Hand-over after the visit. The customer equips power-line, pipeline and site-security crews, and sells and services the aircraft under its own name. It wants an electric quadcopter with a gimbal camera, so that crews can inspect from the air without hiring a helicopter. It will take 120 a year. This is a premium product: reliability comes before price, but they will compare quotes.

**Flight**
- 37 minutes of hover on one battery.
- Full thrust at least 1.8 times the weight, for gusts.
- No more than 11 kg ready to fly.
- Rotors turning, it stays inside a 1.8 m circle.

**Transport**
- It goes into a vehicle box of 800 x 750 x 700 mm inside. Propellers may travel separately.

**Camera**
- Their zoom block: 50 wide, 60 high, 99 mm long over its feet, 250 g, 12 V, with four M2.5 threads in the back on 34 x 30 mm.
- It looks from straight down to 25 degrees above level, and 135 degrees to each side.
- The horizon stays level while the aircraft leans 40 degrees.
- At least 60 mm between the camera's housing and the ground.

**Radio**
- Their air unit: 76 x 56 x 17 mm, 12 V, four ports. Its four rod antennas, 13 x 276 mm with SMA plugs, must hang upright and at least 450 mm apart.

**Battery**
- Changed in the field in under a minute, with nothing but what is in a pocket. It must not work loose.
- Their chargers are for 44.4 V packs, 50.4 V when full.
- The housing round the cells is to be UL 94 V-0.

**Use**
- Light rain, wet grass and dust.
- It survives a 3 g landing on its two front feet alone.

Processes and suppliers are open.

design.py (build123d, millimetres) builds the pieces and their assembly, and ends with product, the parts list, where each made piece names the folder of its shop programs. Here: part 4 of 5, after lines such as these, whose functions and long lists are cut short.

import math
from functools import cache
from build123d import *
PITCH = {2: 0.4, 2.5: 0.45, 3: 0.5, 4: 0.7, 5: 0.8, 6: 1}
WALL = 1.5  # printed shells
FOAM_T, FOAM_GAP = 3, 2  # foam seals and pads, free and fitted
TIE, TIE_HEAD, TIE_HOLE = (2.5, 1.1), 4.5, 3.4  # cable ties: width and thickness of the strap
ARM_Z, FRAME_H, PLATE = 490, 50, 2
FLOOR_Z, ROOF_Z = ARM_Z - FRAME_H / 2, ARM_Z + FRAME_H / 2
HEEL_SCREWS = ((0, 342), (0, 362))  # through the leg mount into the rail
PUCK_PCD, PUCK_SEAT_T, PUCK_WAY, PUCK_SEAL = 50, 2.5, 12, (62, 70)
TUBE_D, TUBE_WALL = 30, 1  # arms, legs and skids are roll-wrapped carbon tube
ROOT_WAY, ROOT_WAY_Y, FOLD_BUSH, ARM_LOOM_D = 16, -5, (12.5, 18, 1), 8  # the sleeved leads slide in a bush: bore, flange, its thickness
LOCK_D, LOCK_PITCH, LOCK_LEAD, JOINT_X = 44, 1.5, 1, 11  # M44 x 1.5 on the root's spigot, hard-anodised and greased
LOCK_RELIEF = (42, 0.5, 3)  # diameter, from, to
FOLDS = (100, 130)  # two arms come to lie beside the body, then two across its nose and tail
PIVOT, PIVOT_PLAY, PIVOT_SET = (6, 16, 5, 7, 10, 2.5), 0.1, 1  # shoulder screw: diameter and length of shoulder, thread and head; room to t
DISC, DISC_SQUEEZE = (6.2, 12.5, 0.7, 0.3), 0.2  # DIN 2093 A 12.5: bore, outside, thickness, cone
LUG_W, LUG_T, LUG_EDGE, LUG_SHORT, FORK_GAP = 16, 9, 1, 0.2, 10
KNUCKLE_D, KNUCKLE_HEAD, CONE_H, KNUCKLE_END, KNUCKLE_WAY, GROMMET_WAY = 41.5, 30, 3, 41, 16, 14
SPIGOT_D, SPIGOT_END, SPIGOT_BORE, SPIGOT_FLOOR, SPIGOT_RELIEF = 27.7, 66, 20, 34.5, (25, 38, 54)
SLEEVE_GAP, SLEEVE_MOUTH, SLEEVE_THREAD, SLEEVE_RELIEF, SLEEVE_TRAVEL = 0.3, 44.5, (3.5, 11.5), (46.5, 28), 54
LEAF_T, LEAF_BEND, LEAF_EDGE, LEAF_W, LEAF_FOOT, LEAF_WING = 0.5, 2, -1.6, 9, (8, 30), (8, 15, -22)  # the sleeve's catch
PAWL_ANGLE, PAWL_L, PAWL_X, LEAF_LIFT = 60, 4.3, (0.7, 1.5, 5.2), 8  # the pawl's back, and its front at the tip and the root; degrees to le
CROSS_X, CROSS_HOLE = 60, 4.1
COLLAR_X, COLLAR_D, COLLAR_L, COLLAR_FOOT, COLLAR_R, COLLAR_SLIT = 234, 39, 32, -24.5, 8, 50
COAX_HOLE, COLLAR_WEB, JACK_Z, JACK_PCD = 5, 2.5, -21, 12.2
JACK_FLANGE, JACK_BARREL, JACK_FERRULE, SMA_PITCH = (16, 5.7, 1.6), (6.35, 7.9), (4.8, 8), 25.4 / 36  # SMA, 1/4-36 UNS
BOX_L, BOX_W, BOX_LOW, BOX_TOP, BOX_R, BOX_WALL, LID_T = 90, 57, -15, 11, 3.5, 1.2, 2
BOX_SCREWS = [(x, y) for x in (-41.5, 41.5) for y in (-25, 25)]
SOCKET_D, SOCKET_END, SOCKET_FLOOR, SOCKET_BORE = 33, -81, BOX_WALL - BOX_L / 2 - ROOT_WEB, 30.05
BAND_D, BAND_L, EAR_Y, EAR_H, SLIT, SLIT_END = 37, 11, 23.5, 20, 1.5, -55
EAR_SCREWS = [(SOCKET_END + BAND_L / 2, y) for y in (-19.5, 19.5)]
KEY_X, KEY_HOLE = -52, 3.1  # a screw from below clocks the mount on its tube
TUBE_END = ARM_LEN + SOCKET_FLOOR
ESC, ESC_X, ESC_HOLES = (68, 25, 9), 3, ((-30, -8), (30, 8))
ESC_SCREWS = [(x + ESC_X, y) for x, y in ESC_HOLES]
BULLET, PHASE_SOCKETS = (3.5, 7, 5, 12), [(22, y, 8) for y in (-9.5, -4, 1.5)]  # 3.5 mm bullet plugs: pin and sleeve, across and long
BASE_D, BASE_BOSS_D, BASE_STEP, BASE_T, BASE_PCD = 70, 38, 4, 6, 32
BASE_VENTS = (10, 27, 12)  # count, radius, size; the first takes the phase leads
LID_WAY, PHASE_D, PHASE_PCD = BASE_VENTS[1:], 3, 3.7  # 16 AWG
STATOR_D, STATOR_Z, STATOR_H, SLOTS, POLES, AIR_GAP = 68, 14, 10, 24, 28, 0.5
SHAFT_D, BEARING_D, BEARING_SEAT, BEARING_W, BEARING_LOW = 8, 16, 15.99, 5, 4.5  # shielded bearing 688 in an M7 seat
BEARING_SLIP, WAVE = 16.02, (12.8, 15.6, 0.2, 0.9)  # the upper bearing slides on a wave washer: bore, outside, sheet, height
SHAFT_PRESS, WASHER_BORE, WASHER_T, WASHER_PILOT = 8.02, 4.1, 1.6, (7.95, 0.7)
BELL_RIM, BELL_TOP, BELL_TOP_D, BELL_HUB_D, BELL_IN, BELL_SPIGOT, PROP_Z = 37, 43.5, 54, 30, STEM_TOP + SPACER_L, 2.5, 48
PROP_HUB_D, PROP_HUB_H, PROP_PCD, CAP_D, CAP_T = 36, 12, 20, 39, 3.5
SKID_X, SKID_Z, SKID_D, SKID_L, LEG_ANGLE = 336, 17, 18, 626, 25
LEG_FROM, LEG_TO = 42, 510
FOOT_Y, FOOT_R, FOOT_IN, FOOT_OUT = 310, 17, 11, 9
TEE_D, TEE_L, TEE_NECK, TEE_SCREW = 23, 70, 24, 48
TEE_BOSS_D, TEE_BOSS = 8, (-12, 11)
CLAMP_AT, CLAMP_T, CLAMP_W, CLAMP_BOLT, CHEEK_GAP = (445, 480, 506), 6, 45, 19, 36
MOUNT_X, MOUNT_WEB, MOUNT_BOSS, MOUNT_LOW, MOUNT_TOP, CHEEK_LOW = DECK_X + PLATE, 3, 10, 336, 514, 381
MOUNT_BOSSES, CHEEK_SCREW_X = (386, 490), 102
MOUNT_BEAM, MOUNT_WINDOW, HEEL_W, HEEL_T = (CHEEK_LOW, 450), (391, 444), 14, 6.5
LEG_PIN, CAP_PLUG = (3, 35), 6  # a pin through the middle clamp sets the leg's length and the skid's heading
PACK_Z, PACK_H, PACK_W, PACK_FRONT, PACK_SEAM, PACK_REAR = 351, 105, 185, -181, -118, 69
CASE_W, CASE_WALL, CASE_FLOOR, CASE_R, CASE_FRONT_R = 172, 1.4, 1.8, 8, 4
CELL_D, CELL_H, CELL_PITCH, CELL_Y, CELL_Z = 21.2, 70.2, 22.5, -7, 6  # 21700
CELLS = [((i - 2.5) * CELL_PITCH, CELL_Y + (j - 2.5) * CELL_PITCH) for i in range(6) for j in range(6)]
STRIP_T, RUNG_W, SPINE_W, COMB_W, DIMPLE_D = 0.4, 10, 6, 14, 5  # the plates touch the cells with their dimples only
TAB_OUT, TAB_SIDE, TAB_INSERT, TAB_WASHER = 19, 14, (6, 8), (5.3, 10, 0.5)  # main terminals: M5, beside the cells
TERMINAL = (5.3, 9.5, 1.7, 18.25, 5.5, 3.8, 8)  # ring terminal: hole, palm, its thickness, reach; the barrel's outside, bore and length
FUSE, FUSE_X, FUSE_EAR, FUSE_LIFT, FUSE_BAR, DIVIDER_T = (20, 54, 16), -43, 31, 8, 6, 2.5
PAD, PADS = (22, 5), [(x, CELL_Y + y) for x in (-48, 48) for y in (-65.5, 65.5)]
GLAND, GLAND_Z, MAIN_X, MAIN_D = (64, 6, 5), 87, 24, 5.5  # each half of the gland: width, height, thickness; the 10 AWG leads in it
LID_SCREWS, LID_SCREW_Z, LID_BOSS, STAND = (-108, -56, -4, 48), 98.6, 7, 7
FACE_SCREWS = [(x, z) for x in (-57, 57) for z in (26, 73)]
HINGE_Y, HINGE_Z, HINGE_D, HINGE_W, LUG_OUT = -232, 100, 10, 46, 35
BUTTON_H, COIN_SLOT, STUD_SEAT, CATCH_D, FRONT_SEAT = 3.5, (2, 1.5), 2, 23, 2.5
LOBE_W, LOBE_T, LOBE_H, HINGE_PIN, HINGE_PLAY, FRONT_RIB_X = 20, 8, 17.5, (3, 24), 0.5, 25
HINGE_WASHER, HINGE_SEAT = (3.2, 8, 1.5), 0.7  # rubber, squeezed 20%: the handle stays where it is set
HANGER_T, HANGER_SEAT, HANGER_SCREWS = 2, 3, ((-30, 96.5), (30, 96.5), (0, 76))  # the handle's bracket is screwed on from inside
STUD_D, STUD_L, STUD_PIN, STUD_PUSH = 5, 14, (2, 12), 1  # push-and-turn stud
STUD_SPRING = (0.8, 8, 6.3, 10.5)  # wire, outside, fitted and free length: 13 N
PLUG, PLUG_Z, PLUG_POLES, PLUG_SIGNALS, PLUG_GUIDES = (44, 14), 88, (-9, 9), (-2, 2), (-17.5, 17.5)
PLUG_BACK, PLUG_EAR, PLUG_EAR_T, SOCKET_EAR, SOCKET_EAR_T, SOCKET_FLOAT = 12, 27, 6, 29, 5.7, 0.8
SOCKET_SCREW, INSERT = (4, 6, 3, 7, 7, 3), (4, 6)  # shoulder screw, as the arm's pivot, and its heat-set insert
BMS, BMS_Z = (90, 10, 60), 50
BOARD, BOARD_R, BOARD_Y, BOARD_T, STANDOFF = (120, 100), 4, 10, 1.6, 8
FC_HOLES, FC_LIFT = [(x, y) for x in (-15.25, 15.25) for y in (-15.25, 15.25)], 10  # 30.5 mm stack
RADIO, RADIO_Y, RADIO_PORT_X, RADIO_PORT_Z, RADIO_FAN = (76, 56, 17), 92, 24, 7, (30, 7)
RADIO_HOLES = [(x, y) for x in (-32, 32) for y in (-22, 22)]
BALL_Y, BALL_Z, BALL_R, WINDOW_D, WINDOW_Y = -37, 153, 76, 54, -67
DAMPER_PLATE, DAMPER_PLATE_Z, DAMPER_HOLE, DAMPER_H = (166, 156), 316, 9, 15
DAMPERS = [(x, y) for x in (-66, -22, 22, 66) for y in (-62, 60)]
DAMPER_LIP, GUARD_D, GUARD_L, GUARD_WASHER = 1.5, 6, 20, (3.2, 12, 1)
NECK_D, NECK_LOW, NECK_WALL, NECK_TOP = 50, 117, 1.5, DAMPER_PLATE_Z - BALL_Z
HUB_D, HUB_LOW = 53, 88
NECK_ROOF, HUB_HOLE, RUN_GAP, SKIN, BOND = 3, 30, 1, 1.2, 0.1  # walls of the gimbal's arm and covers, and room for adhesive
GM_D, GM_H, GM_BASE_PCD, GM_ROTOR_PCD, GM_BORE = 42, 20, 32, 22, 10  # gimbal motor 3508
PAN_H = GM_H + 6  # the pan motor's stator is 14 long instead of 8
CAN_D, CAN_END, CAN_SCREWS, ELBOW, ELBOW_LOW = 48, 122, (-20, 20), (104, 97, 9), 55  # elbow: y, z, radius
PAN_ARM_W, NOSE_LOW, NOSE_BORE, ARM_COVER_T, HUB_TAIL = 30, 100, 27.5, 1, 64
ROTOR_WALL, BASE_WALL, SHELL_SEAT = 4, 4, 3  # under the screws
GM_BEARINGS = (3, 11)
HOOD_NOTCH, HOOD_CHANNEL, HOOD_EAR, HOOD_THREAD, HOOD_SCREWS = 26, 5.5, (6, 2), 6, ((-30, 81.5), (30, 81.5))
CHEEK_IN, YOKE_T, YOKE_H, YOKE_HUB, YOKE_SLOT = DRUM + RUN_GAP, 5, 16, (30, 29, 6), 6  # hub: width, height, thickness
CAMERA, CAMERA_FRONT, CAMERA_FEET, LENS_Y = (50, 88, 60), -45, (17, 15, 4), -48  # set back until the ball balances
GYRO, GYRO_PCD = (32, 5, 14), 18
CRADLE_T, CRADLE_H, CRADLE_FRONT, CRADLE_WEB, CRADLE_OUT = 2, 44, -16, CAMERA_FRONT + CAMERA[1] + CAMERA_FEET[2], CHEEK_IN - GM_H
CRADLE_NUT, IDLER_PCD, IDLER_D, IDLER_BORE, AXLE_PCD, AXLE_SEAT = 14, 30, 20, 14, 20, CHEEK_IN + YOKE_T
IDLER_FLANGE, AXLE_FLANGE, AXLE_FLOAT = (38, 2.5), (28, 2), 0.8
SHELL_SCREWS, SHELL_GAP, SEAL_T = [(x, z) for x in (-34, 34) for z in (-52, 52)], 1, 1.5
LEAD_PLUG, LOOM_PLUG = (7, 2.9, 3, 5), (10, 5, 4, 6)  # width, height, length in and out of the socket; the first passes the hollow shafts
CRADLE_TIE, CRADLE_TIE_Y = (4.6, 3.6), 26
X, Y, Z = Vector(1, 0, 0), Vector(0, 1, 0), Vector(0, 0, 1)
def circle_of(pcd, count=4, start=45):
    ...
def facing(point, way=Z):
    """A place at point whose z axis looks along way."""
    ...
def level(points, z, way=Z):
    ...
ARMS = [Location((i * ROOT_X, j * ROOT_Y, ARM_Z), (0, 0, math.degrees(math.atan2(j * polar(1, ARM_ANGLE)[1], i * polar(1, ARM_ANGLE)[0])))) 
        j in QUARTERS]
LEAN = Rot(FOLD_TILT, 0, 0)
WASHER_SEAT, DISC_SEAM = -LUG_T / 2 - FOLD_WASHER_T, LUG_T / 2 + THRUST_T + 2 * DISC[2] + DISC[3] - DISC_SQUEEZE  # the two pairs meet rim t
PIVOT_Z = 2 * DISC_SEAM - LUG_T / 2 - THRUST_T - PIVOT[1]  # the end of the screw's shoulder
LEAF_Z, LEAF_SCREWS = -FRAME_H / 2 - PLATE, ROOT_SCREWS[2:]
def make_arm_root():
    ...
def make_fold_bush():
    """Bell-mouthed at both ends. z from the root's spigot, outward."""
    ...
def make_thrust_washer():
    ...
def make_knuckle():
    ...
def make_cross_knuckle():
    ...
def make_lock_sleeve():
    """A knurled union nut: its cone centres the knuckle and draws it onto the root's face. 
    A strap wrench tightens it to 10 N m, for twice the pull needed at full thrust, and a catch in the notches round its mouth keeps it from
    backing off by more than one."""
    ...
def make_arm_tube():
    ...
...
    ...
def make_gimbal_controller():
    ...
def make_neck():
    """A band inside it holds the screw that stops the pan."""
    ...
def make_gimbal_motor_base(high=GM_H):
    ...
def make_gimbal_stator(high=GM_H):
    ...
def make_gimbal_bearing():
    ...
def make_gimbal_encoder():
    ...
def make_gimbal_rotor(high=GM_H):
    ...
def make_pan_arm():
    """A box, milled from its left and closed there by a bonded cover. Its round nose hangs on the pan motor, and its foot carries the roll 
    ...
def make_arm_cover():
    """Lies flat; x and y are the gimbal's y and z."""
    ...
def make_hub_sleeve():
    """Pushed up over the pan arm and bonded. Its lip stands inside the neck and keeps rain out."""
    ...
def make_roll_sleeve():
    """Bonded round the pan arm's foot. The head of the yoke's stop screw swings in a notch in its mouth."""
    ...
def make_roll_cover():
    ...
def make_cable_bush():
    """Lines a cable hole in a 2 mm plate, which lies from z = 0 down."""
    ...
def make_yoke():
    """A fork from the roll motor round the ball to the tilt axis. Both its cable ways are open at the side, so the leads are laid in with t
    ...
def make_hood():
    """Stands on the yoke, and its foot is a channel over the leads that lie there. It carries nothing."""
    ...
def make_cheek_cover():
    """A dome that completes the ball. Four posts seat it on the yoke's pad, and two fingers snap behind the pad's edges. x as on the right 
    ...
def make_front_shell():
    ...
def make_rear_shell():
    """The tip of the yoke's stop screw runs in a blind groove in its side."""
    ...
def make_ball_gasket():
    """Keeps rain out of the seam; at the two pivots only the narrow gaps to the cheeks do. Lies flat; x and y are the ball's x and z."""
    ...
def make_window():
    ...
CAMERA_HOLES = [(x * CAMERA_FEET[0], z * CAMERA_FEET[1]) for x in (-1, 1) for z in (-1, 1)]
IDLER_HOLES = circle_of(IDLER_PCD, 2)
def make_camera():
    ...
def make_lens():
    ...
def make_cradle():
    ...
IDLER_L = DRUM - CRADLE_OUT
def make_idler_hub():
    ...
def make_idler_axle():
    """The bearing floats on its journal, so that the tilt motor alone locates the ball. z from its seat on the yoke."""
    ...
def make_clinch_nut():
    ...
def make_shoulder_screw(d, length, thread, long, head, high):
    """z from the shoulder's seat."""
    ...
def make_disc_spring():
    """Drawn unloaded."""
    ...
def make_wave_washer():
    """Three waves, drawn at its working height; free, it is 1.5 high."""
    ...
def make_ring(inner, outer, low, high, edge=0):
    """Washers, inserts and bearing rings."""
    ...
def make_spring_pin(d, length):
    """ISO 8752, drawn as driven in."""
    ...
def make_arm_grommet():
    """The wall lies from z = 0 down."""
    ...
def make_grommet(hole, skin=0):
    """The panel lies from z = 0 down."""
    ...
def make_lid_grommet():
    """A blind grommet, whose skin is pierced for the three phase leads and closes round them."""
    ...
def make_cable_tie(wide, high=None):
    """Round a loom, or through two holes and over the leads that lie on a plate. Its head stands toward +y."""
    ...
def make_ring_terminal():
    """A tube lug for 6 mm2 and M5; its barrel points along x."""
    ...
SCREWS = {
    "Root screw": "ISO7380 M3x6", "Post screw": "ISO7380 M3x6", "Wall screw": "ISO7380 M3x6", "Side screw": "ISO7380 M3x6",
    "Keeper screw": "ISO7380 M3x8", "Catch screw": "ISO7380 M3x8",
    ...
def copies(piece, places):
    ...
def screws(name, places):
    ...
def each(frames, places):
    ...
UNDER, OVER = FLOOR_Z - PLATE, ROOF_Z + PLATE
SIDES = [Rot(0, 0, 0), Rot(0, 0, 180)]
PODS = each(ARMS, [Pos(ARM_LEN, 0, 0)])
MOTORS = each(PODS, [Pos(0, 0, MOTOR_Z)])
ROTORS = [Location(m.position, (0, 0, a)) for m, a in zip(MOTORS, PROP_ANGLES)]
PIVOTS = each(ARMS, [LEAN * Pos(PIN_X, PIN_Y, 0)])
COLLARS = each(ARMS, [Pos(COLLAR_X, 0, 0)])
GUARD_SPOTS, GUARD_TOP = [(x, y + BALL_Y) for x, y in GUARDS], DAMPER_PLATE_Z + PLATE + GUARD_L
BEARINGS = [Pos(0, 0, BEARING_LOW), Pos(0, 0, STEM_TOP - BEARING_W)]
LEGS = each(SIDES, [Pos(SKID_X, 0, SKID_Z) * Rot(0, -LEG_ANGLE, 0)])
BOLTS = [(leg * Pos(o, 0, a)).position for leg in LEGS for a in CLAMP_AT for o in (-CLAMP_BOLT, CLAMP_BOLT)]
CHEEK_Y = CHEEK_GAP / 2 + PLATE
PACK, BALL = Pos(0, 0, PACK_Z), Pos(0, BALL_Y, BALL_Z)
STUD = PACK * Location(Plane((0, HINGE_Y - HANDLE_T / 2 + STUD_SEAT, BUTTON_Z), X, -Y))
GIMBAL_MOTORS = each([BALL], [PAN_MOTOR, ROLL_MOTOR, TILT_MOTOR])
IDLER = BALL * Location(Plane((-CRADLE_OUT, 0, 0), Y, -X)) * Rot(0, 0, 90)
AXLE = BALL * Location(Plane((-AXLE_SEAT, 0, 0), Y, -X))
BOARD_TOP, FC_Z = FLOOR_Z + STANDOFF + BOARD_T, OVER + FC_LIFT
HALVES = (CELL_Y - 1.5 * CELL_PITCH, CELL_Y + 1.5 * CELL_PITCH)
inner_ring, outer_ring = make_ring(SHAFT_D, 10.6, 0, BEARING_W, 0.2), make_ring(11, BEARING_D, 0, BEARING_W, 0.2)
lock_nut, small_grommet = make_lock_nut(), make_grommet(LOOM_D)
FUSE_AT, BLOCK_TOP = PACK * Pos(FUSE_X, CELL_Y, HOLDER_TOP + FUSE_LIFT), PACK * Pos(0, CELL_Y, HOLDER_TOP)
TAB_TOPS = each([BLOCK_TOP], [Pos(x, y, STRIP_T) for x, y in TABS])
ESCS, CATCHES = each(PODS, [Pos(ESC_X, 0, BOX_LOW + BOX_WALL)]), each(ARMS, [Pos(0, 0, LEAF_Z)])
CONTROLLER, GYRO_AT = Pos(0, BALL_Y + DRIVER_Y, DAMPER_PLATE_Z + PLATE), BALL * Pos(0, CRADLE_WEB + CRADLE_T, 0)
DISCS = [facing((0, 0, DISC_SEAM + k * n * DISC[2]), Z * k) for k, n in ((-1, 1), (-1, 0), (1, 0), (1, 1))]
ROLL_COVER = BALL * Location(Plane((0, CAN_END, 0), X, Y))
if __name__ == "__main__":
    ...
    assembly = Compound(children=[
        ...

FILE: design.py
        Pos(0, 0, FC_Z) * make_flight_controller(),  # Flight controller-1
        *copies(make_soft_standoff(), level(FC_HOLES, OVER)),  # Soft standoff
        *screws("Stack screw", level(FC_HOLES, ROOF_Z, -Z) + level(FC_HOLES, FC_Z + BOARD_T)),  # Stack screw
        Pos(0, RADIO_Y, OVER) * make_radio(),  # Radio-1
        *screws("Radio screw", level([(x, y + RADIO_Y) for x, y in RADIO_HOLES], ROOF_Z, -Z)),  # Radio screw

        *copies(make_arm_root(), ARMS),  # Arm root
        *copies(make_knuckle(), each(ARMS[0::2], [LEAN])),  # Knuckle
        *copies(make_cross_knuckle(), each(ARMS[1::2], [LEAN])),  # Cross knuckle
        *copies(make_ring(*DISC[:2], WASHER_SEAT, -LUG_T / 2), PIVOTS),  # Fold washer
        *copies(make_thrust_washer(), each(PIVOTS, [Pos(0, 0, LUG_T / 2)])),  # Thrust washer
        *copies(make_disc_spring(), each(PIVOTS, DISCS)),  # Disc spring
        *copies(make_shoulder_screw(*PIVOT), each(PIVOTS, [Pos(0, 0, PIVOT_Z)])),  # Pivot screw
        *copies(make_fold_bush(), each(ARMS, [facing((JOINT_X, ROOT_WAY_Y, 0), X)])),  # Fold bush
        *copies(make_arm_grommet(), each(ARMS, [facing((SPIGOT_FLOOR, 0, 0), X)]) + each(PODS, [facing((SOCKET_FLOOR, 0, 0), -X)])),  # Arm grommet
        *copies(make_cable_tie(ARM_LOOM_D), each(ARMS, [facing((SPIGOT_FLOOR + 0.8, 0, 0), X)])),  # Arm tie
        *copies(make_lock_sleeve(), ARMS),  # Lock sleeve
        *copies(make_arm_tube(), ARMS),  # Arm tube
        *screws("Cross screw", each(ARMS, [facing((CROSS_X, j * TUBE_D / 2, 0), Y * j) for j in (1, -1)])),  # Cross screw
        *copies(make_antenna_collar(), COLLARS),  # Antenna collar
        *screws("Collar screw", each(COLLARS, [COLLAR_SCREW])),  # Collar screw
        *copies(make_antenna_jack(), each(COLLARS, [Pos(0, 0, JACK_Z)])),  # Antenna jack
        *screws("Jack screw", each(COLLARS, level(JACK_HOLES, JACK_Z - JACK_FLANGE[2], -Z))),  # Jack screw
        *copies(make_antenna(), [Pos(c.position + Z * COLLAR_FOOT) for c in COLLARS]),  # Antenna
        *copies(make_motor_mount(), PODS),  # Motor mount
        *screws("Clamp screw", each(PODS, level(EAR_SCREWS, EAR_H / 2))),  # Clamp screw
        *screws("Key screw", each(PODS, [facing((KEY_X, 0, -BAND_D / 2), -Z)])),  # Key screw
        *copies(make_speed_controller(), ESCS),  # Speed controller
        *copies(make_phase_plug(), each(ESCS, [facing(p, -X) for p in PHASE_SOCKETS])),  # Phase plug
        *screws("Spreader screw", each(PODS, level(ESC_SCREWS, BOX_LOW, -Z))),  # Spreader screw
        *copies(make_mount_lid(), each(PODS, [Pos(0, 0, BOX_TOP)])),  # Mount lid
        *copies(make_lid_grommet(), each(MOTORS, [Pos(LID_WAY[0], 0, 0)])),  # Lid grommet
        *screws("Box screw", each(MOTORS, level(BOX_SCREWS, 0))),  # Box screw

        *copies(make_motor_base(), MOTORS),  # Motor base
        *screws("Motor screw", each(MOTORS, level(circle_of(BASE_PCD), -LID_T, -Z))),  # Motor screw
        *copies(small_grommet, each(MOTORS, [Pos(BASE_VENTS[1], 0, BASE_T)])),  # Motor grommet
        *copies(make_stator(), each(MOTORS, [Pos(0, 0, STATOR_Z)])),  # Stator
        *copies(make_winding(), each(MOTORS, [Pos(0, 0, STATOR_Z)])),  # Winding
        *copies(make_wave_washer(), each(MOTORS, [BEARINGS[1] * Pos(0, 0, -WAVE[3])])),  # Wave washer
        *copies(outer_ring, each(MOTORS, BEARINGS)),  # Bearing outer ring
        *copies(inner_ring, each(ROTORS, BEARINGS)),  # Bearing inner ring
        *copies(make_motor_shaft(), ROTORS),  # Motor shaft
        *copies(make_shaft_spacer(), each(ROTORS, each(BEARINGS, [Pos(0, 0, BEARING_W)]))),  # Shaft spacer
        *copies(make_shaft_washer(), each(ROTORS, BEARINGS[:1])),  # Shaft washer
        *screws("Shaft screw", each(ROTORS, [facing((0, 0, BEARING_LOW - WASHER_T), -Z)])),  # Shaft screw
        *copies(make_bell(), ROTORS),  # Bell
        *copies(make_flux_ring(), ROTORS),  # Flux ring
        *copies(make_magnets(), each(ROTORS, [Pos(0, 0, STATOR_Z)])),  # Magnets
        *copies(make_right_propeller(), each(ROTORS[0::2], [Pos(0, 0, PROP_Z)])),  # Right propeller
        *copies(make_left_propeller(), each(ROTORS[1::2], [Pos(0, 0, PROP_Z)])),  # Left propeller
        *copies(make_propeller_cap(), each(ROTORS, [Pos(0, 0, PROP_Z + PROP_HUB_H)])),  # Propeller cap
        *screws("Propeller screw", each(ROTORS, level(circle_of(PROP_PCD), PROP_Z + PROP_HUB_H + CAP_T))),  # Propeller screw

        *copies(make_leg_mount(), each(SIDES, [Pos(MOUNT_X, 0, 0)])),  # Leg mount
        *screws("Mount screw", each(SIDES, [facing((MOUNT_X + MOUNT_WEB, 0, z), X) for z in MOUNT_SCREWS])),  # Mount screw
        *screws("Heel screw", each(SIDES, [facing((MOUNT_X + HEEL_T, y, z), X) for y, z in HEEL_SCREWS])),  # Heel screw
        *copies(make_leg_cheek(), each(SIDES, [Location(Plane((0, y, 0), X, -Y)) for y in (PLATE - CHEEK_Y, CHEEK_Y)])),  # Leg cheek
        *screws("Cheek screw", each(SIDES, [facing((CHEEK_SCREW_X, j * CHEEK_Y, z), Y * j) for j in (-1, 1) for z in MOUNT_BOSSES])),  # Cheek screw
        *copies(make_leg_clamp(), each(LEGS, [Pos(0, 0, a) for a in CLAMP_AT])),  # Leg clamp
        *screws("Leg bolt", [facing(p - Y * CHEEK_Y, -Y) for p in BOLTS]),  # Leg bolt
        *copies(lock_nut, [facing(p + Y * CHEEK_Y, Y) for p in BOLTS]),  # Leg nut
        *copies(make_leg_tube(), each(LEGS, [Rot(0, -90, 0)])),  # Leg tube
        *copies(make_spring_pin(*LEG_PIN), each(LEGS, [facing((0, LEG_PIN[1] / 2, CLAMP_AT[1]), Y)])),  # Leg pin
        *copies(make_leg_cap(), SIDES),  # Leg cap
        *copies(make_tee(), LEGS),  # Tee
        *screws("Tee screw", each(LEGS, [facing((TEE_BOSS[1], 0, 0), X)])),  # Tee screw
        *copies(lock_nut, each(LEGS, [facing((TEE_BOSS[0], 0, 0), -X)])),  # Tee nut
        *screws("Leg screw", each(LEGS, [facing((0, j * TUBE_D / 2, TEE_SCREW), Y * j) for j in (-1, 1)])),  # Leg screw
        *copies(make_skid(), each(LEGS, [Rot(0, 0, 90)])),  # Skid
        *copies(make_foot(), each(SIDES, [facing((SKID_X, j * FOOT_Y, SKID_Z), Y * j) for j in (-1, 1)])),  # Foot

        PACK * make_battery_case(),  # Battery case-1
        PACK * make_battery_lid(),  # Battery lid-1
        PACK * Pos(0, 0, PACK_H - CASE_WALL - FOAM_T) * make_lid_gasket(),  # Lid gasket-1
        *copies(make_cable_gland(), [PACK * Location(Plane((0, PACK_SEAM + (CASE_WALL + GLAND[2]) / 2, GLAND_Z), X * i, -Y)) for i in (-1, 1)]),  # Cable gland
        PACK * make_battery_front(),  # Battery front-1
        PACK * make_handle_bracket(),  # Handle bracket-1
        *screws("Hanger screw", each([PACK], [facing((x, PACK_FRONT + HANGER_SEAT, z), Y) for x, z in HANGER_SCREWS])),  # Hanger screw
        PACK * Pos(0, CELL_Y, CELL_Z) * make_lower_holder(),  # Lower holder-1
        PACK * Pos(0, CELL_Y, CELL_TOP) * Rot(180, 0, 0) * make_upper_holder(),  # Upper holder-1
        *copies(make_pack_pad(), each([PACK], level(PADS, HOLDER_TOP))),  # Pack pad
        BLOCK_TOP * make_pack_divider(),  # Pack divider-1
        FUSE_AT * make_fuse(),  # Fuse-1
        *screws("Fuse screw", each([FUSE_AT], level([(0, -FUSE_EAR), (0, FUSE_EAR)], 2))),  # Fuse screw
        *copies(make_cell(), each([PACK], [facing((x, y, CELL_TOP), -Z) if (n // 6 + n % 6 // 3) % 2 == 0 else facing((x, y, CELL_Z)) for n, (x, y) in enumerate(CELLS)])),  # Cell
        *copies(make_bus_plate(), each([PACK], [Pos(i * CELL_PITCH, y, z) * Rot(turn, 0, 0) for z, turn, columns in ((HOLDER_LOW, 0, (-2, 0, 2)), (HOLDER_TOP, 180, (-1, 1))) for i in columns for y in HALVES])),  # Bus plate
        BLOCK_TOP * Pos(2.5 * CELL_PITCH, 0, 0) * Rot(180, 0, 0) * make_link_plate(),  # Link plate-1
        *copies(make_end_plate(), each([PACK], [Pos(-2.5 * CELL_PITCH, y, HOLDER_TOP) * Rot(0, 180, 0) for y in HALVES])),  # End plate
        *copies(make_ring(5, TAB_INSERT[0], -TAB_INSERT[1], 0), each(TAB_TOPS, [Pos(0, 0, -STRIP_T)])),  # Terminal insert
        *copies(make_ring_terminal(), each(TAB_TOPS, [Rot(0, 0, -90)])),  # Ring terminal
        *copies(make_ring(*TAB_WASHER[:2], 0, TAB_WASHER[2]), each(TAB_TOPS, [Pos(0, 0, TERMINAL[2])])),  # Terminal washer
        *screws("Terminal screw", each(TAB_TOPS, [Pos(0, 0, TERMINAL[2] + TAB_WASHER[2])])),  # Terminal screw
        PACK * Pos(0, PACK_SEAM - STAND, BMS_Z) * make_management_board(),  # Management board-1
        PACK * Pos(0, PACK_REAR, PLUG_Z) * make_battery_plug(),  # Battery plug-1
        *screws("Plug screw", each([PACK], PLUG_PLACES)),  # Plug screw
        *screws("Lid screw", each([PACK], LID_PLACES)),  # Lid screw
        *screws("Front screw", [facing((x, PACK_SEAM - STAND - FRONT_SEAT, PACK_Z + z), -Y) for x, z in FACE_SCREWS]),  # Front screw
        *screws("Management screw", [facing((x, PACK_SEAM - STAND - BOARD_T, PACK_Z + z), -Y) for x, z in BMS_SCREWS]),  # Management screw
        *copies(make_spring_pin(*HINGE_PIN), each([PACK], [facing((i * LUG_OUT, HINGE_Y, HINGE_Z), X * i) for i in (1, -1)])),  # Handle pin
        PACK * Pos(0, HINGE_Y, 0) * make_handle(),  # Handle-1
        *copies(make_ring(*HINGE_WASHER[:2], 0, HINGE_WASHER[2]), each([PACK], [facing((i * (HINGE_W / 2 - HINGE_SEAT), HINGE_Y, HINGE_Z), X * i) for i in (1, -1)])),  # Handle washer
        STUD * make_lock_stud(),  # Lock stud-1
        STUD * Pos(0, 0, -STUD_SPRING[2]) * make_stud_spring(),  # Stud spring-1
        STUD * facing((STUD_PIN[1] / 2, 0, STUD_PIN_Z), X) * make_spring_pin(*STUD_PIN),  # Stud pin-1

        Pos(0, BALL_Y, DAMPER_PLATE_Z) * make_damper_plate(),  # Damper plate-1
        *copies(make_damper(), [Pos(x, BALL_Y + y, DAMPER_PLATE_Z + PLATE) for x, y in DAMPERS]),  # Damper
        *copies(make_ring(3, GUARD_D, -GUARD_L, 0), level(GUARD_SPOTS, GUARD_TOP)),  # Guard post
        *copies(make_ring(*GUARD_WASHER[:2], 0, GUARD_WASHER[2]), level(GUARD_SPOTS, GUARD_TOP)),  # Guard washer
        *screws("Guard screw", level(GUARD_SPOTS, DAMPER_PLATE_Z, -Z) + level(GUARD_SPOTS, GUARD_TOP + GUARD_WASHER[2])),  # Guard screw
        CONTROLLER * make_gimbal_controller(),  # Gimbal controller-1
        *copies(make_lead_plug(LEAD_PLUG), each([CONTROLLER], DRIVER_SOCKETS) + each([BALL], CAMERA_SOCKETS) + [GYRO_AT * GYRO_SOCKET]),  # Gimbal plug
        *copies(make_lead_plug(LOOM_PLUG), each([CONTROLLER], LOOM_SOCKETS)),  # Loom plug
        *screws("Controller screw", each([BALL], level(DRIVER_HOLES, NECK_TOP, -Z))),  # Controller screw
        BALL * make_neck(),  # Neck-1
        *screws("Neck screw", each([BALL], level(BASE_HOLES, NECK_TOP + PLATE))),  # Neck screw
        *screws("Pan stop screw", [BALL * PAN_STOP]),  # Pan stop screw
        GIMBAL_MOTORS[0] * make_gimbal_motor_base(PAN_H),  # Pan motor base-1
        GIMBAL_MOTORS[0] * make_gimbal_stator(PAN_H),  # Pan stator-1
        *copies(make_gimbal_bearing(), each(GIMBAL_MOTORS[:1], [Pos(0, 0, z) for z in (GM_BEARINGS[0], GM_BEARINGS[1] + PAN_H - GM_H)])),  # Pan bearing
        GIMBAL_MOTORS[0] * make_gimbal_encoder(),  # Pan encoder-1
        GIMBAL_MOTORS[0] * make_gimbal_rotor(PAN_H),  # Pan rotor-1
        *copies(make_gimbal_motor_base(), GIMBAL_MOTORS[1:]),  # Gimbal motor base
        *copies(make_gimbal_stator(), GIMBAL_MOTORS[1:]),  # Gimbal stator
        *copies(make_gimbal_bearing(), each(GIMBAL_MOTORS[1:], [Pos(0, 0, z) for z in GM_BEARINGS])),  # Gimbal bearing
        *copies(make_gimbal_encoder(), GIMBAL_MOTORS[1:]),  # Gimbal encoder
        *copies(make_gimbal_rotor(), GIMBAL_MOTORS[1:]),  # Gimbal rotor
        BALL * make_pan_arm(),  # Pan arm-1
        BALL * Location(Plane.YZ.offset(-PAN_ARM_W / 2 - ARM_COVER_T)) * make_arm_cover(),  # Arm cover-1
        BALL * make_hub_sleeve(),  # Hub sleeve-1
        BALL * make_roll_sleeve(),  # Roll sleeve-1
        BALL * facing((0, 0, HUB_LOW - 1), -Z) * make_grommet(HUB_HOLE, 0.8),  # Hub plug-1
        ROLL_COVER * make_roll_cover(),  # Roll cover-1
        *screws("Cover screw", on(ROLL_COVER, [(x, 0) for x in CAN_SCREWS], WALL, Z)),  # Cover screw
        *copies(make_cable_bush(), each([BALL], [Pos(0, 0, NECK_TOP + PLATE), facing((CRADLE_OUT - CRADLE_T, 0, 0), -X)])),  # Cable bush
        *screws("Pan screw", on(GIMBAL_MOTORS[0], ROTOR_HOLES, PAN_H + ROTOR_WALL, Z)),  # Pan screw
        *screws("Roll base screw", on(GIMBAL_MOTORS[1], BASE_HOLES, -BASE_WALL)),  # Roll base screw
        BALL * make_yoke(),  # Yoke-1
        BALL * make_hood(),  # Hood-1
        *screws("Hood screw", each([BALL], level(HOOD_SCREWS, YOKE_H / 2 + HOOD_EAR[1]))),  # Hood screw
        *screws("Roll stop screw", [BALL * ROLL_STOP]),  # Roll stop screw
        *copies(make_cheek_cover(), [BALL, BALL * Rot(0, 180, 0)]),  # Cheek cover
        *screws("Roll screw", on(GIMBAL_MOTORS[1], ROTOR_HOLES, GM_H + YOKE_HUB[2], Z)),  # Roll screw
        *screws("Tilt base screw", on(GIMBAL_MOTORS[2], BASE_HOLES, -YOKE_T)),  # Tilt base screw
        AXLE * make_idler_axle(),  # Idler axle-1
        *screws("Axle screw", on(AXLE, circle_of(AXLE_PCD, 2, 0), AXLE_FLANGE[1], Z)),  # Axle screw
        *screws("Tilt stop screw", [BALL * TILT_SCREW]),  # Tilt stop screw
        IDLER * Pos(0, 0, IDLER_L - BEARING_W) * inner_ring,  # Bearing inner ring-9
        IDLER * Pos(0, 0, IDLER_L - BEARING_W) * outer_ring,  # Bearing outer ring-9
        IDLER * make_idler_hub(),  # Idler hub-1
        *screws("Idler screw", on(IDLER, IDLER_HOLES, IDLER_FLANGE[1], Z)),  # Idler screw
        BALL * make_cradle(),  # Cradle-1
        BALL * Location(Plane((CRADLE_OUT + 0.15 - CRADLE_TIE[1] / 2, CRADLE_TIE_Y - TIE[0] / 2, 0), -Z, Y)) * make_cable_tie(*CRADLE_TIE),  # Cradle tie-1
        *copies(make_clinch_nut(), each([BALL], [*(facing((CRADLE_T - CRADLE_OUT, y, z), X) for y, z in IDLER_HOLES), *(facing((0, CRADLE_WEB, z), -Y) for z in (-CRADLE_NUT, CRADLE_NUT))])),  # Clinch nut
        *screws("Tilt screw", on(GIMBAL_MOTORS[2], ROTOR_HOLES, GM_H + CRADLE_T, Z)),  # Tilt screw
        GYRO_AT * make_gyro(),  # Gyro-1
        *screws("Gyro screw", each([BALL], [facing((x, CRADLE_WEB, z), -Y) for x, z in GYRO_HOLES])),  # Gyro screw
        BALL * make_camera(),  # Camera-1
        BALL * facing((0, LENS_Y, 0), -Y) * make_lens(),  # Lens-1
        *screws("Camera screw", each([BALL], [facing((x, CRADLE_WEB + CRADLE_T, z), Y) for x, z in CAMERA_HOLES])),  # Camera screw
        BALL * make_rear_shell(),  # Rear shell-1
        *screws("Cradle screw", each([BALL], [facing((0, CRADLE_WEB + CRADLE_T + SHELL_SEAT, z), Y) for z in (-CRADLE_NUT, CRADLE_NUT)])),  # Cradle screw
        *copies(make_ball_gasket(), each([BALL], [Rot(0, turn, 0) * Rot(90, 0, 0) * Pos(0, 0, -SHELL_GAP / 2) for turn in (0, 180)])),  # Ball gasket
        BALL * make_front_shell(),  # Front shell-1
        BALL * facing((0, WINDOW_Y, 0), Y) * make_window(),  # Window-1
        *screws("Shell screw", each([BALL], [facing((x, SHELL_SEAT, z), Y) for x, z in SHELL_SCREWS])),  # Shell screw
    ])

    def nth(name, k, count=1):
        """The copies of a piece that belong to the k-th arm, leg or motor."""
        return [f"{name}-{k * count + n + 1}" for n in range(count)]

    def lot(name, count=1, skip=0):
        return [f"{name}-{skip + n + 1}" for n in range(count)]

    def made(name, material, finish, **more):
        return {name: {"folder": name.lower().replace(" ", "_"), "material": material, "finish": finish, **more}}

    def bought(name, what, material, finish, grams, **more):
        return {name: {"bought": what, "material": material, "finish": finish, "grams": grams, **more}}

    def thread(d, start, end, male=False, pitch=None):
        return {"male": male, "d": d, "pitch": pitch or PITCH[d], "from": list(start), "to": list(end)}

    def tapped(d, points, start, end):
        return [thread(d, (*p, start), (*p, end)) for p in points]

    def put(names, way=None, travel=60):
        return {"put": names, "from": list(way), "travel": travel} if way is not None else {"put": names}

    def group(name, *steps):
        return {"group": name, "steps": list(steps)}

    def heading(place, way):
        return (place * Pos(way)).position - place.position

    LAMINATE, ALLOY, NYLON, RETARDED = "phenolic laminate", "aluminium 6061-T6", "PA12", "PC-ABS V0"
    CARBON, SHELL, GREEN = "#1c1c1d plastic", "#302e2c paint", "#38523f anodised"
    KIT = "frameless outrunner motor 6810, 24 slots, 28 poles, 150 KV, 44 V 700 W"
    GIMBAL_MOTOR = "brushless gimbal motor 3508, hollow shaft, with magnetic encoder, 12 V 10 W"
    PAN_DRIVE = "brushless gimbal motor 3514, hollow shaft, with magnetic encoder, 12 V 14 W, at least 0.16 N m rated and 0.23 N m peak"
    ZOOM = "30x zoom camera block, 1080p, 12 V 4 W"
    BRIGHT = ("Wall screw", "Canopy screw", "Cross screw", "Clamp screw", "Box screw", "Cheek screw", "Leg bolt", "Rail screw", "Keeper screw",
              "Leg screw", "Heel screw")
    NAMES = ("front right", "rear right", "rear left", "front left")
    KNUCKLES = ("Knuckle-1", "Cross knuckle-1", "Knuckle-2", "Cross knuckle-2")
    PROPS = ("Right propeller-1", "Left propeller-1", "Right propeller-2", "Left propeller-2")
    FIXED = [nth(f"{kind} motor base", k) + nth(f"{kind} stator", k) + nth(f"{kind} bearing", k, 2) + nth(f"{kind} encoder", k)
             for kind, k in (("Pan", 0), ("Gimbal", 0), ("Gimbal", 1))]

    pieces = {
        **made("Lower plate", LAMINATE, CARBON), **made("Upper plate", LAMINATE, CARBON), **made("End wall", LAMINATE, CARBON),
        **made("Side plate", LAMINATE, CARBON),
        **made("Tray", LAMINATE, CARBON), **made("Damper plate", LAMINATE, CARBON), **made("Leg cheek", LAMINATE, CARBON),
        **made("Post", ALLOY, "black anodised"), **made("Latch keeper", "aluminium 5052-H32", "black anodised"),
        **made("Right rail", NYLON, CARBON), **made("Left rail", NYLON, CARBON), **made("Socket bracket", NYLON, CARBON),
        **made("Right guide", NYLON, CARBON), **made("Left guide", NYLON, CARBON),
        **made("Canopy", NYLON, "#3e3f40 paint"), **made("Canopy gasket", "foam", "black rubber"), **made("Puck gasket", "foam", "black rubber"),
        **made("Power board", "FR4", "green"),
        **made("Arm root", ALLOY, "black anodised", threads=[thread(LOCK_D, (LOCK_RELIEF[2], 0, 0), (JOINT_X, 0, 0), True, LOCK_PITCH)]),
        **made("Knuckle", ALLOY, "black anodised"), **made("Cross knuckle", ALLOY, "black anodised"),
        **made("Lock sleeve", ALLOY, "black anodised", threads=[thread(LOCK_D, *((x, 0, 0) for x in SLEEVE_THREAD), False, LOCK_PITCH)]),
        **made("Sleeve catch", "stainless spring steel 301", "steel", flexible=True), **made("Thrust washer", "phosphor bronze", "bronze"),
        **made("Fold bush", NYLON, CARBON), **made("Antenna collar", NYLON, SHELL), **made("Motor mount", ALLOY, "black anodised"),
        **made("Mount lid", ALLOY, "black anodised"),
        **made("Motor base", ALLOY, GREEN), **made("Bell", ALLOY, GREEN), **made("Flux ring", "mild steel S235", "blackened steel"),
        **made("Motor shaft", "stainless steel 420", "steel"), **made("Shaft spacer", ALLOY, "aluminium"),
        **made("Shaft washer", "stainless steel 303", "steel"), **made("Propeller cap", ALLOY, "black anodised"),
        **made("Leg mount", ALLOY, "black anodised"), **made("Leg clamp", ALLOY, "black anodised"), **made("Leg cap", NYLON, CARBON),
        **made("Tee", NYLON, SHELL), **made("Foot", "rubber EPDM", "#343434 rubber"),
        **made("Battery case", RETARDED, SHELL), **made("Battery lid", RETARDED, SHELL), **made("Battery front", RETARDED, SHELL),
        **made("Lower holder", RETARDED, CARBON), **made("Upper holder", RETARDED, CARBON), **made("Pack divider", RETARDED, CARBON),
        **made("Pack pad", "foam", "black rubber"), **made("Lid gasket", "foam", "black rubber"), **made("Cable gland", "foam", "black rubber"),
        **made("Handle bracket", NYLON, SHELL),
        **made("Handle", NYLON, "#5c5a58 paint"), **made("Lock stud", "stainless steel 303", "#4a4948 steel"),
        **made("Stud spring", "stainless steel 304", "steel"),
        **made("Bus plate", "copper", "copper"), **made("Link plate", "copper", "copper"), **made("End plate", "copper", "copper"),
        **made("Neck", ALLOY, "black anodised"), **made("Pan arm", ALLOY, "black anodised"), **made("Yoke", ALLOY, "black anodised"),
        **made("Arm cover", "aluminium 5052-H32", "black anodised"), **made("Hub sleeve", NYLON, SHELL), **made("Roll sleeve", NYLON, SHELL),
        **made("Cable bush", NYLON, CARBON), **made("Roll cover", NYLON, SHELL), **made("Hood", NYLON, SHELL),
        **made("Cheek cover", NYLON, SHELL), **made("Front shell", NYLON, SHELL), **made("Rear shell", NYLON, SHELL),
        **made("Ball gasket", "foam", "black rubber"),
        **made("Cradle", "aluminium 5052-H32", "black anodised"), **made("Idler hub", ALLOY, "aluminium"),
        **made("Idler axle", "stainless steel 303", "steel"),
        **{name: {"bought": f"roll-wrapped carbon tube {d} x {d - 2 * TUBE_WALL}, cut to {length:.0f} and drilled by its supplier", "material": "carbon fibre",
                  "finish": CARBON, "grams": grams}
           for name, d, length, grams in (("Arm tube", TUBE_D, TUBE_END - KNUCKLE_END, 36), ("Leg tube", TUBE_D, LEG_TO - LEG_FROM, 66),
                                          ("Skid", SKID_D, SKID_L, 52))},
        **bought("Stator", KIT, "laminated silicon steel", "steel", 82), **bought("Winding", KIT, "copper", "copper", 46),
        **bought("Magnets", KIT, "neodymium", "nickel", 18),
        **bought("Right propeller", "carbon propeller 25 x 8 inch, clockwise", "carbon fibre", "#262626 plastic", 48),
        **bought("Left propeller", "carbon propeller 25 x 8 inch, anticlockwise", "carbon fibre", "#262626 plastic", 48),
        **bought("Speed controller", "potted brushless speed controller 12S, 50 V 40 A, with a settable current limit", "circuit board",
                 "#20304a plastic", 26, threads=tapped(3, ESC_HOLES, 0, 5)),
        **bought("Phase plug", "bullet plug 3.5 mm, 40 A, in heat-shrink sleeve", "brass", "black plastic", 0.9),
        **bought("Feed inlet", "board connector XT90PW, 2 poles, 90 A", "PA6", "#d8a818 plastic", 7),
        **bought("Feed plug", "cable plug XT90, 2 poles, 90 A", "PA6", "#d8a818 plastic", 8),
        **bought("Gimbal plug", "keyed plug, 1 mm pitch, up to 6 ways", "PA6", "white plastic", 0.1),
        **bought("Loom plug", "keyed plug with latch, 5 A, up to 6 ways", "PA6", "black plastic", 0.4),
        **bought("Ring terminal", "bare ring terminal 6 mm2, M5", "copper, tinned", "tin", 2.2),
        **bought("Antenna", "rod antenna 2.4 GHz, 13 x 276, SMA plug", "glass fibre", "#262626 plastic", 24,
                 threads=[thread(JACK_BARREL[0], (0, 0, 0), (0, 0, -ANTENNA_THREAD - 1.5), False, SMA_PITCH)]),
        **bought("Antenna jack", "SMA jack with two-hole flange, on a coaxial lead with an MMCX plug", "brass", "gold", 3,
                 threads=[thread(JACK_BARREL[0], (0, 0, -JACK_FLANGE[2]), (0, 0, -JACK_FLANGE[2] - JACK_BARREL[1]), True, SMA_PITCH)]),
        **bought("Satellite antenna", "satellite receiver with patch antenna and compass, 92 mm, 5 V 0.6 W", "ASA", "#262626 plastic", 52,
                 threads=tapped(3, circle_of(PUCK_PCD), 0, 6)),
        **bought("Flight controller", "flight controller 30.5 mm, with gyros and barometer, 5 V 2 W", "circuit board", "#1d2a44 plastic", 12),
        **bought("Radio", "data and video radio, four antenna ports, with its own fan, 12 V 8 W", "aluminium", "aluminium", 85,
                 threads=tapped(3, RADIO_HOLES, 0, 6)),
        **bought("Standoff", "brass spacer M3 x 8, hexagon, tapped through", "brass", "brass", 1.4,
                 threads=tapped(3, [(0, 0)], 0, 4) + tapped(3, [(0, 0)], STANDOFF, 4)),
        **bought("Soft standoff", "vibration mount M3, 7 x 10, two tapped holes", "brass and silicone", "#b03028 rubber", 1,
                 threads=tapped(3, [(0, 0)], 0, 5) + tapped(3, [(0, 0)], FC_LIFT, 5)),
        **bought("Cell", "lithium-ion cell 21700, 3.6 V 5 Ah, 25 A, 45 A peak", "steel can", "#5a8f6a plastic", 68),
        **bought("Management board", "battery management and protection board 12S, 120 A, coated, with thermistor", "circuit board",
                 "#1c1c1d plastic", 60),
        **bought("Fuse", "bolt-down fuse MIDI 58 V 100 A, in a covered holder", "PA6", "black plastic", 24),
        **bought("Battery plug", "anti-spark battery plug, 2 + 2 poles, 110 A, with guide bores", "PA6", "#d8a818 plastic", 18,
                 threads=[thread(3, (x, -CASE_WALL, 0), (x, -CASE_WALL - PLUG_EAR_T, 0)) for x in (-PLUG_EAR, PLUG_EAR)]),
        **bought("Battery socket", "anti-spark battery socket, 2 + 2 poles, 110 A, floating, with guide pins", "PA6", "#d8a818 plastic", 24),
        **bought("Damper", "gimbal damping ball 20 x 15, for 9 mm holes", "silicone", "#3a322a rubber", 2.5),
        **bought("Guard post", "aluminium post 6 x 20, tapped M3 at both ends", "aluminium", "black anodised", 1.2,
                 threads=tapped(3, [(0, 0)], 0, -GUARD_L / 2) + tapped(3, [(0, 0)], -GUARD_L, -GUARD_L / 2)),
        **bought("Guard washer", "penny washer 3.2 x 12 x 1", "stainless steel", "steel", 0.8),
        **bought("Gyro", "gimbal inertial sensor with three gyros and accelerometers, 5 V 0.1 W", "aluminium", "black anodised", 5,
                 threads=[thread(2.5, (x, 0, z), (x, GYRO[1], z)) for x, z in GYRO_HOLES]),
        **bought("Gimbal controller", "three-axis gimbal controller with motor drivers, 12 V 1 W", "aluminium", "black anodised", 18,
                 threads=tapped(2.5, [(x, 0) for x, _ in DRIVER_HOLES], 0, 6)),
        **bought("Gimbal motor base", GIMBAL_MOTOR, "aluminium", "black anodised", 14, threads=tapped(2.5, BASE_HOLES, 0, 5)),
        **bought("Gimbal stator", GIMBAL_MOTOR, "copper on silicon steel", "copper", 28),
        **bought("Gimbal bearing", GIMBAL_MOTOR, "bearing steel", "steel", 1.5),
        **bought("Gimbal encoder", GIMBAL_MOTOR, "circuit board", "green", 1),
        **bought("Gimbal rotor", GIMBAL_MOTOR, "aluminium, steel and magnets", "black anodised", 28,
                 threads=tapped(2.5, ROTOR_HOLES, GM_H, GM_H - 4.5)),
        **bought("Pan motor base", PAN_DRIVE, "aluminium", "black anodised", 15, threads=tapped(2.5, BASE_HOLES, 0, 5)),
        **bought("Pan stator", PAN_DRIVE, "copper on silicon steel", "copper", 49),
        **bought("Pan bearing", PAN_DRIVE, "bearing steel", "steel", 1.5),
        **bought("Pan encoder", PAN_DRIVE, "circuit board", "green", 1),
        **bought("Pan rotor", PAN_DRIVE, "aluminium, steel and magnets", "black anodised", 36,
                 threads=tapped(2.5, ROTOR_HOLES, PAN_H, PAN_H - 4.5)),
        **bought("Camera", ZOOM, "steel and plastics", "#8a8580 paint", 240,
                 threads=[thread(2.5, (x, CRADLE_WEB, z), (x, CRADLE_WEB - 6, z)) for x, z in CAMERA_HOLES]),
        **bought("Lens", ZOOM, "glass", "chrome", 8), **bought("Window", "coated glass window 54 x 2", "glass", "clear", 11),
        **bought("Handle pin", "slotted spring pin ISO 8752 3 x 24, heavy duty, 6.32 kN", "spring steel", "oiled spring steel", 0.8, flexible=True),
        **bought("Leg pin", "slotted spring pin ISO 8752 3 x 35, heavy duty, 6.32 kN", "spring steel", "oiled spring steel", 1.2, flexible=True),
        **bought("Handle washer", "rubber friction washer 3.2 x 8 x 1.5", "rubber EPDM", "black rubber", 0.07),
        **bought("Fold washer", "friction washer 6.2 x 12.5 x 1, of clutch lining", "phenolic laminate", "brown plastic", 0.15),
        **bought("Disc spring", "disc spring DIN 2093 A, 12.5 x 6.2 x 0.7, 660 N", "stainless spring steel", "steel", 0.51, flexible=True),
        **bought("Wave washer", "wave spring washer for bearing 688, 15.6 x 12.8 x 0.2, 1.5 high, 20 N at 0.9", "spring steel", "bright steel", 0.1,
                 flexible=True),
        **{name: {"bought": what, "material": "alloy steel 12.9", "finish": "zinc steel", "grams": grams,
                  "threads": [thread(size[2], (0, 0, 0), (0, 0, -size[3]), True)]}
           for name, what, size, grams in (("Pivot screw", "low-head shoulder screw 6 x 16, M5, with a locking patch", PIVOT, 6),
                                           ("Socket screw", "shoulder screw 4 x 6, M3", SOCKET_SCREW, 1.7))},
        **bought("Arm grommet", "rubber grommet for a 14 mm hole, thin lips, 3 mm panel", "rubber", "black rubber", 0.3, flexible=True),
        **{name: {"bought": "rubber grommet for a 12 mm hole, 12 x 8, 2 mm panel", "material": "rubber", "finish": "black rubber", "grams": 0.95,
                  "flexible": True}
           for name in ("Motor grommet", "Loom grommet")},
        **bought("Lid grommet", "rubber grommet, blind, for a 12 mm hole, 12 x 8, 2 mm panel", "rubber", "black rubber", 1.05, flexible=True),
        **bought("Feed grommet", "rubber grommet for a 35 mm hole, 35 x 28, 2 mm panel", "rubber", "black rubber", 5.3, flexible=True),
        **bought("Hub plug", "rubber grommet, blind, for a 30 mm hole, 30 x 24, 2 mm panel", "rubber", "black rubber", 4.7, flexible=True),
        **{name: {"bought": "cable tie 2.5 x 100, trimmed", "material": "PA6", "finish": "black plastic", "grams": 0.2}
           for name in ("Cable tie", "Floor tie", "Arm tie", "Cradle tie")},
        **bought("Stud pin", "slotted spring pin ISO 8752 2 x 12, heavy duty, 2.82 kN", "spring steel", "oiled spring steel", 0.2, flexible=True),
        "Bearing inner ring": {"bought": "BEARING 688"}, "Bearing outer ring": {"bought": "BEARING 688"},
        "Socket insert": {"bought": "INSERT M3x6"}, "Terminal insert": {"bought": "INSERT M5x8"}, "Terminal washer": {"bought": "DIN137 M5"},
        "Clinch nut": {"bought": "CLINCH M3"},
        **{name: {"bought": "ISO10511 M3", "finish": "stainless steel"} for name in ("Keeper nut", "Leg nut", "Tee nut")},
        **{name: {"bought": size, "finish": "stainless steel" if name in BRIGHT else "blackened steel"} for name, size in SCREWS.items()}}

    CELL_PLATES = lot("Bus plate", 10) + ["Link plate-1"] + lot("End plate", 2)
    TERMINAL_PARTS = ("Terminal insert", "Ring terminal", "Terminal washer", "Terminal screw")
    bodies = {"frame": ["Lower plate-1"]}
    joins = [["Canopy gasket-1", "Canopy-1", "glue"], *([p, "Handle bracket-1", "press"] for p in lot("Handle pin", 2)),
             ["Stud pin-1", "Lock stud-1", "press"],
             *([n, "Socket bracket-1", "press"] for n in lot("Socket insert", 2)),  # the inserts are melted in
             *([n, "Upper holder-1", "press"] for n in lot("Terminal insert", 2)), ["Pack divider-1", "Upper holder-1", "glue"],
             ["Lid gasket-1", "Battery lid-1", "glue"], *([g, "Battery case-1", "glue"] for g in lot("Cable gland", 2)),
             ["Feed inlet-1", "Power board-1", "solder"], ["Feed plug-1", "Feed inlet-1", "press"],
             *([p, "Gimbal controller-1", "press"] for p in lot("Gimbal plug", 9) + lot("Loom plug", 2)),
             *([p, "Camera-1", "press"] for p in lot("Gimbal plug", 2, 9)), ["Gimbal plug-12", "Gyro-1", "press"],
             *([p, "Pan arm-1", "glue"] for p in ("Arm cover-1", "Hub sleeve-1", "Roll sleeve-1")),
             ["Window-1", "Front shell-1", "glue"], ["Lens-1", "Camera-1", "glue"],  # the camera comes with its lens bonded in
             ["Hub plug-1", "Hub sleeve-1", "snap"], ["Cable bush-1", "Damper plate-1", "glue"],
             ["Cable bush-2", "Cradle-1", "glue"],
             ["Puck gasket-1", "Canopy-1", "glue"], *([p, "Upper holder-1", "glue"] for p in lot("Pack pad", 4)),
             ["Feed grommet-1", "Lower plate-1", "snap"], ["Loom grommet-1", "Lower plate-1", "snap"],
             *([t, "Lower plate-1", "tie"] for t in lot("Floor tie", 4)),
             ["Bearing outer ring-9", "Idler hub-1", "press"],
             *([c, "Yoke-1", "snap"] for c in lot("Cheek cover", 2)), *([g, "Rear shell-1", "glue"] for g in lot("Ball gasket", 2)),
             *([n, "Cradle-1", "press"] for n in lot("Clinch nut", 4)),
             *([d, plate, "snap"] for d in lot("Damper", len(DAMPERS)) for plate in ("Tray-1", "Damper plate-1"))]
    for n in range(len(CELLS)):  # laser-welded: twelve groups of three, in series
        column, half = n // 6, n % 6 // 3
        top = f"End plate-{half + 1}" if column == 0 else "Link plate-1" if column == 5 else f"Bus plate-{7 + (column - 1) // 2 * 2 + half}"
        joins += [[f"Cell-{n + 1}", f"Bus plate-{1 + column // 2 * 2 + half}", "weld"], [f"Cell-{n + 1}", top, "weld"],
                  [f"Cell-{n + 1}", "Lower holder-1", "glue"], [f"Cell-{n + 1}", "Upper holder-1", "glue"]]
    joints, limbs, stops, drives, arm_steps, leg_steps = [], [], [], [], [], []

    for k, (name, arm) in enumerate(zip(NAMES, ARMS)):
        one = lambda piece: f"{piece}-{k + 1}"
        out, side, pin = heading(arm, X), heading(arm, Y), heading(arm * LEAN, Z)
        inner, outer = nth("Bearing inner ring", k, 2), nth("Bearing outer ring", k, 2)
        spacers, grommet = nth("Shaft spacer", k, 2), f"Arm grommet-{k + 5}"
        fork, discs, fold, plugs = KNUCKLES[k], nth("Disc spring", k, 4), FOLDS[k % 2], nth("Phase plug", k, 3)
        bodies[f"{name} arm"] = [*map(one,
                                      ("Pivot screw", "Fold washer", "Thrust washer", "Arm grommet", "Arm tie", "Arm tube", "Antenna collar",
                                       "Collar screw", "Antenna jack", "Antenna",
                                       "Motor mount", "Key screw", "Speed controller", "Mount lid", "Lid grommet", "Motor base", "Motor grommet",
                                       "Wave washer", "Stator", "Winding")),
                                 fork, *discs, *plugs, grommet, *nth("Cross screw", k, 2), *nth("Jack screw", k, 2), *nth("Clamp screw", k, 2),
                                 *nth("Box screw", k, 4), *nth("Motor screw", k, 4), *nth("Spreader screw", k, 2), *outer]
        bodies[f"{name} sleeve"] = [one("Lock sleeve")]
        bodies[f"{name} rotor"] = [*map(one, ("Bell", "Motor shaft", "Shaft washer", "Shaft screw", "Flux ring", "Magnets", "Propeller cap")),
                                   PROPS[k], *nth("Propeller screw", k, 4), *inner, *spacers]
        joins += [[one("Arm tube"), fork, "glue"], [one("Antenna collar"), one("Arm tube"), "clamp"],
                  [one("Motor mount"), one("Arm tube"), "clamp"], [one("Stator"), one("Motor base"), "glue"],
                  [one("Motor shaft"), one("Bell"), "press"], [one("Flux ring"), one("Bell"), "glue"], [one("Magnets"), one("Flux ring"), "glue"],
                  [one("Arm grommet"), fork, "snap"], [grommet, one("Motor mount"), "snap"], [one("Fold bush"), one("Arm root"), "glue"],
                  [one("Fold washer"), fork, "glue"], *([p, one("Speed controller"), "press"] for p in plugs),
                  [one("Lid grommet"), one("Mount lid"), "snap"], [one("Motor grommet"), one("Motor base"), "snap"],
                  [outer[0], one("Motor base"), "press"]]
        undone = 360 * SLEEVE_TRAVEL / LOCK_PITCH  # the sleeve leaves its thread after five turns and is pushed the rest of the way
        first = {f"{NAMES[(k + 1) % 4]} lock": undone, f"{NAMES[(k + 1) % 4]} fold": FOLDS[0]} if k % 2 else {}  # it crosses that arm's root
        # Two pairs of disc springs, rim to rim, press the lug between lining and bronze. The screw doesn't seat: half a turn from snug takes 0.4 of
        # their 0.6 mm and gives 1190 N and 2.6 N m, against the 1.75 of the arm's own weight; after 0.1 mm of wear 2 N m are left, and it is set again
        joints += [{"name": f"{name} fold", "type": "hinge", "on": "frame", "moves": f"{name} arm", "at": PIVOTS[k].position, "axis": pin,
                    "range": [0, fold], "after": {f"{name} lock": undone, **first}, "holds_by": [one("Thrust washer"), one("Arm root")]},
                   {"name": f"{name} lock", "type": "screw", "on": f"{name} arm", "moves": f"{name} sleeve", "at": arm.position, "axis": out,
                    "pitch": LOCK_PITCH, "range": [0, undone], "comes_out": True, "after": {f"{name} catch": LEAF_LIFT},
                    "holds_by": [one("Sleeve catch"), one("Lock sleeve")]},
                   {"name": f"{name} rotor", "type": "hinge", "on": f"{name} arm", "moves": f"{name} rotor", "at": ROTORS[k].position,
                    "axis": Z if k % 2 else -Z}]
        root = LEAF_SCREWS[0][0] + LEAF_FOOT[0] / 2
        limbs += [{"name": f"{name} catch", "of": one("Sleeve catch"), "box": [[root, -LEAF_FOOT[1], -1], [LEAF_FOOT[1], LEAF_FOOT[1], 6]],
                   "at": (CATCHES[k] * Pos(root, 0, 0)).position, "axis": side, "range": [0, LEAF_LIFT]}]
        stops += [{"joint": f"{name} fold", "at": at, "between": [fork, one("Arm root")]} for at in (0, fold)]
        # Hovering takes 23 N, 0.6 N m and 2690 rpm; 1.3 N m (21 A, 640 W) gives 47 N at 3900 rpm, for the four over twice the weight
        drives += [{"joint": f"{name} rotor", "by": [one("Stator"), one("Magnets")], "rated": 0.7, "peak": 1.3, "speed": 4200 * 6, "brake": False}]
        arm_steps += [
            group(f"{name} bell", put([one("Bell")]), put([one("Motor shaft")], Z), put(spacers[1:], -Z), put([one("Flux ring")], -Z),
                  put([one("Magnets")], -Z)),
            group(f"{name} motor", put([one("Motor base")]), put([one("Motor grommet")], -Z), put([outer[0], inner[0]], -Z), put(spacers[:1], Z),
                  put([one("Wave washer")], Z), put([outer[1], inner[1]], Z), put([one("Stator"), one("Winding")], Z), put([f"@{name} bell"], Z),
                  put([one("Shaft washer")], -Z), put([one("Shaft screw")], -Z), put([one("Mount lid")], -Z), put([one("Lid grommet")], -Z),
                  put(nth("Motor screw", k, 4), -Z)),
            group(f"{name} knuckle", put([fork]), put([one("Arm grommet")], out), {"put": [one("Arm tie")], "in_place": "tied"},
                  put([one("Fold washer")], pin)),
            group(f"{name} arm", put([one("Arm root")]), put([one("Fold bush")], out), put([f"@{name} knuckle"], out),
                  *(put([ring], pin) for ring in (one("Thrust washer"), *discs, one("Pivot screw"))), put([one("Arm tube")], out),
                  *(put([s], side * j) for s, j in zip(nth("Cross screw", k, 2), (1, -1))), put([one("Lock sleeve")], out, 320),
                  put([one("Antenna collar")], out, 100), put([one("Antenna jack")], -Z), put(nth("Jack screw", k, 2), -Z),
                  put([one("Collar screw")], heading(arm * COLLAR_SCREW, Z)), put([one("Motor mount")], out), put([one("Key screw")], -Z),
                  {"put": [grommet], "path": [out * 10, Z * 40]}, put(nth("Clamp screw", k, 2), Z), put([one("Speed controller")], Z),
                  put(nth("Spreader screw", k, 2), -Z), {"put": plugs, "path": [out * -10, Z * 40]}, put([f"@{name} motor"], Z),
                  put(nth("Box screw", k, 4), Z, 80))]
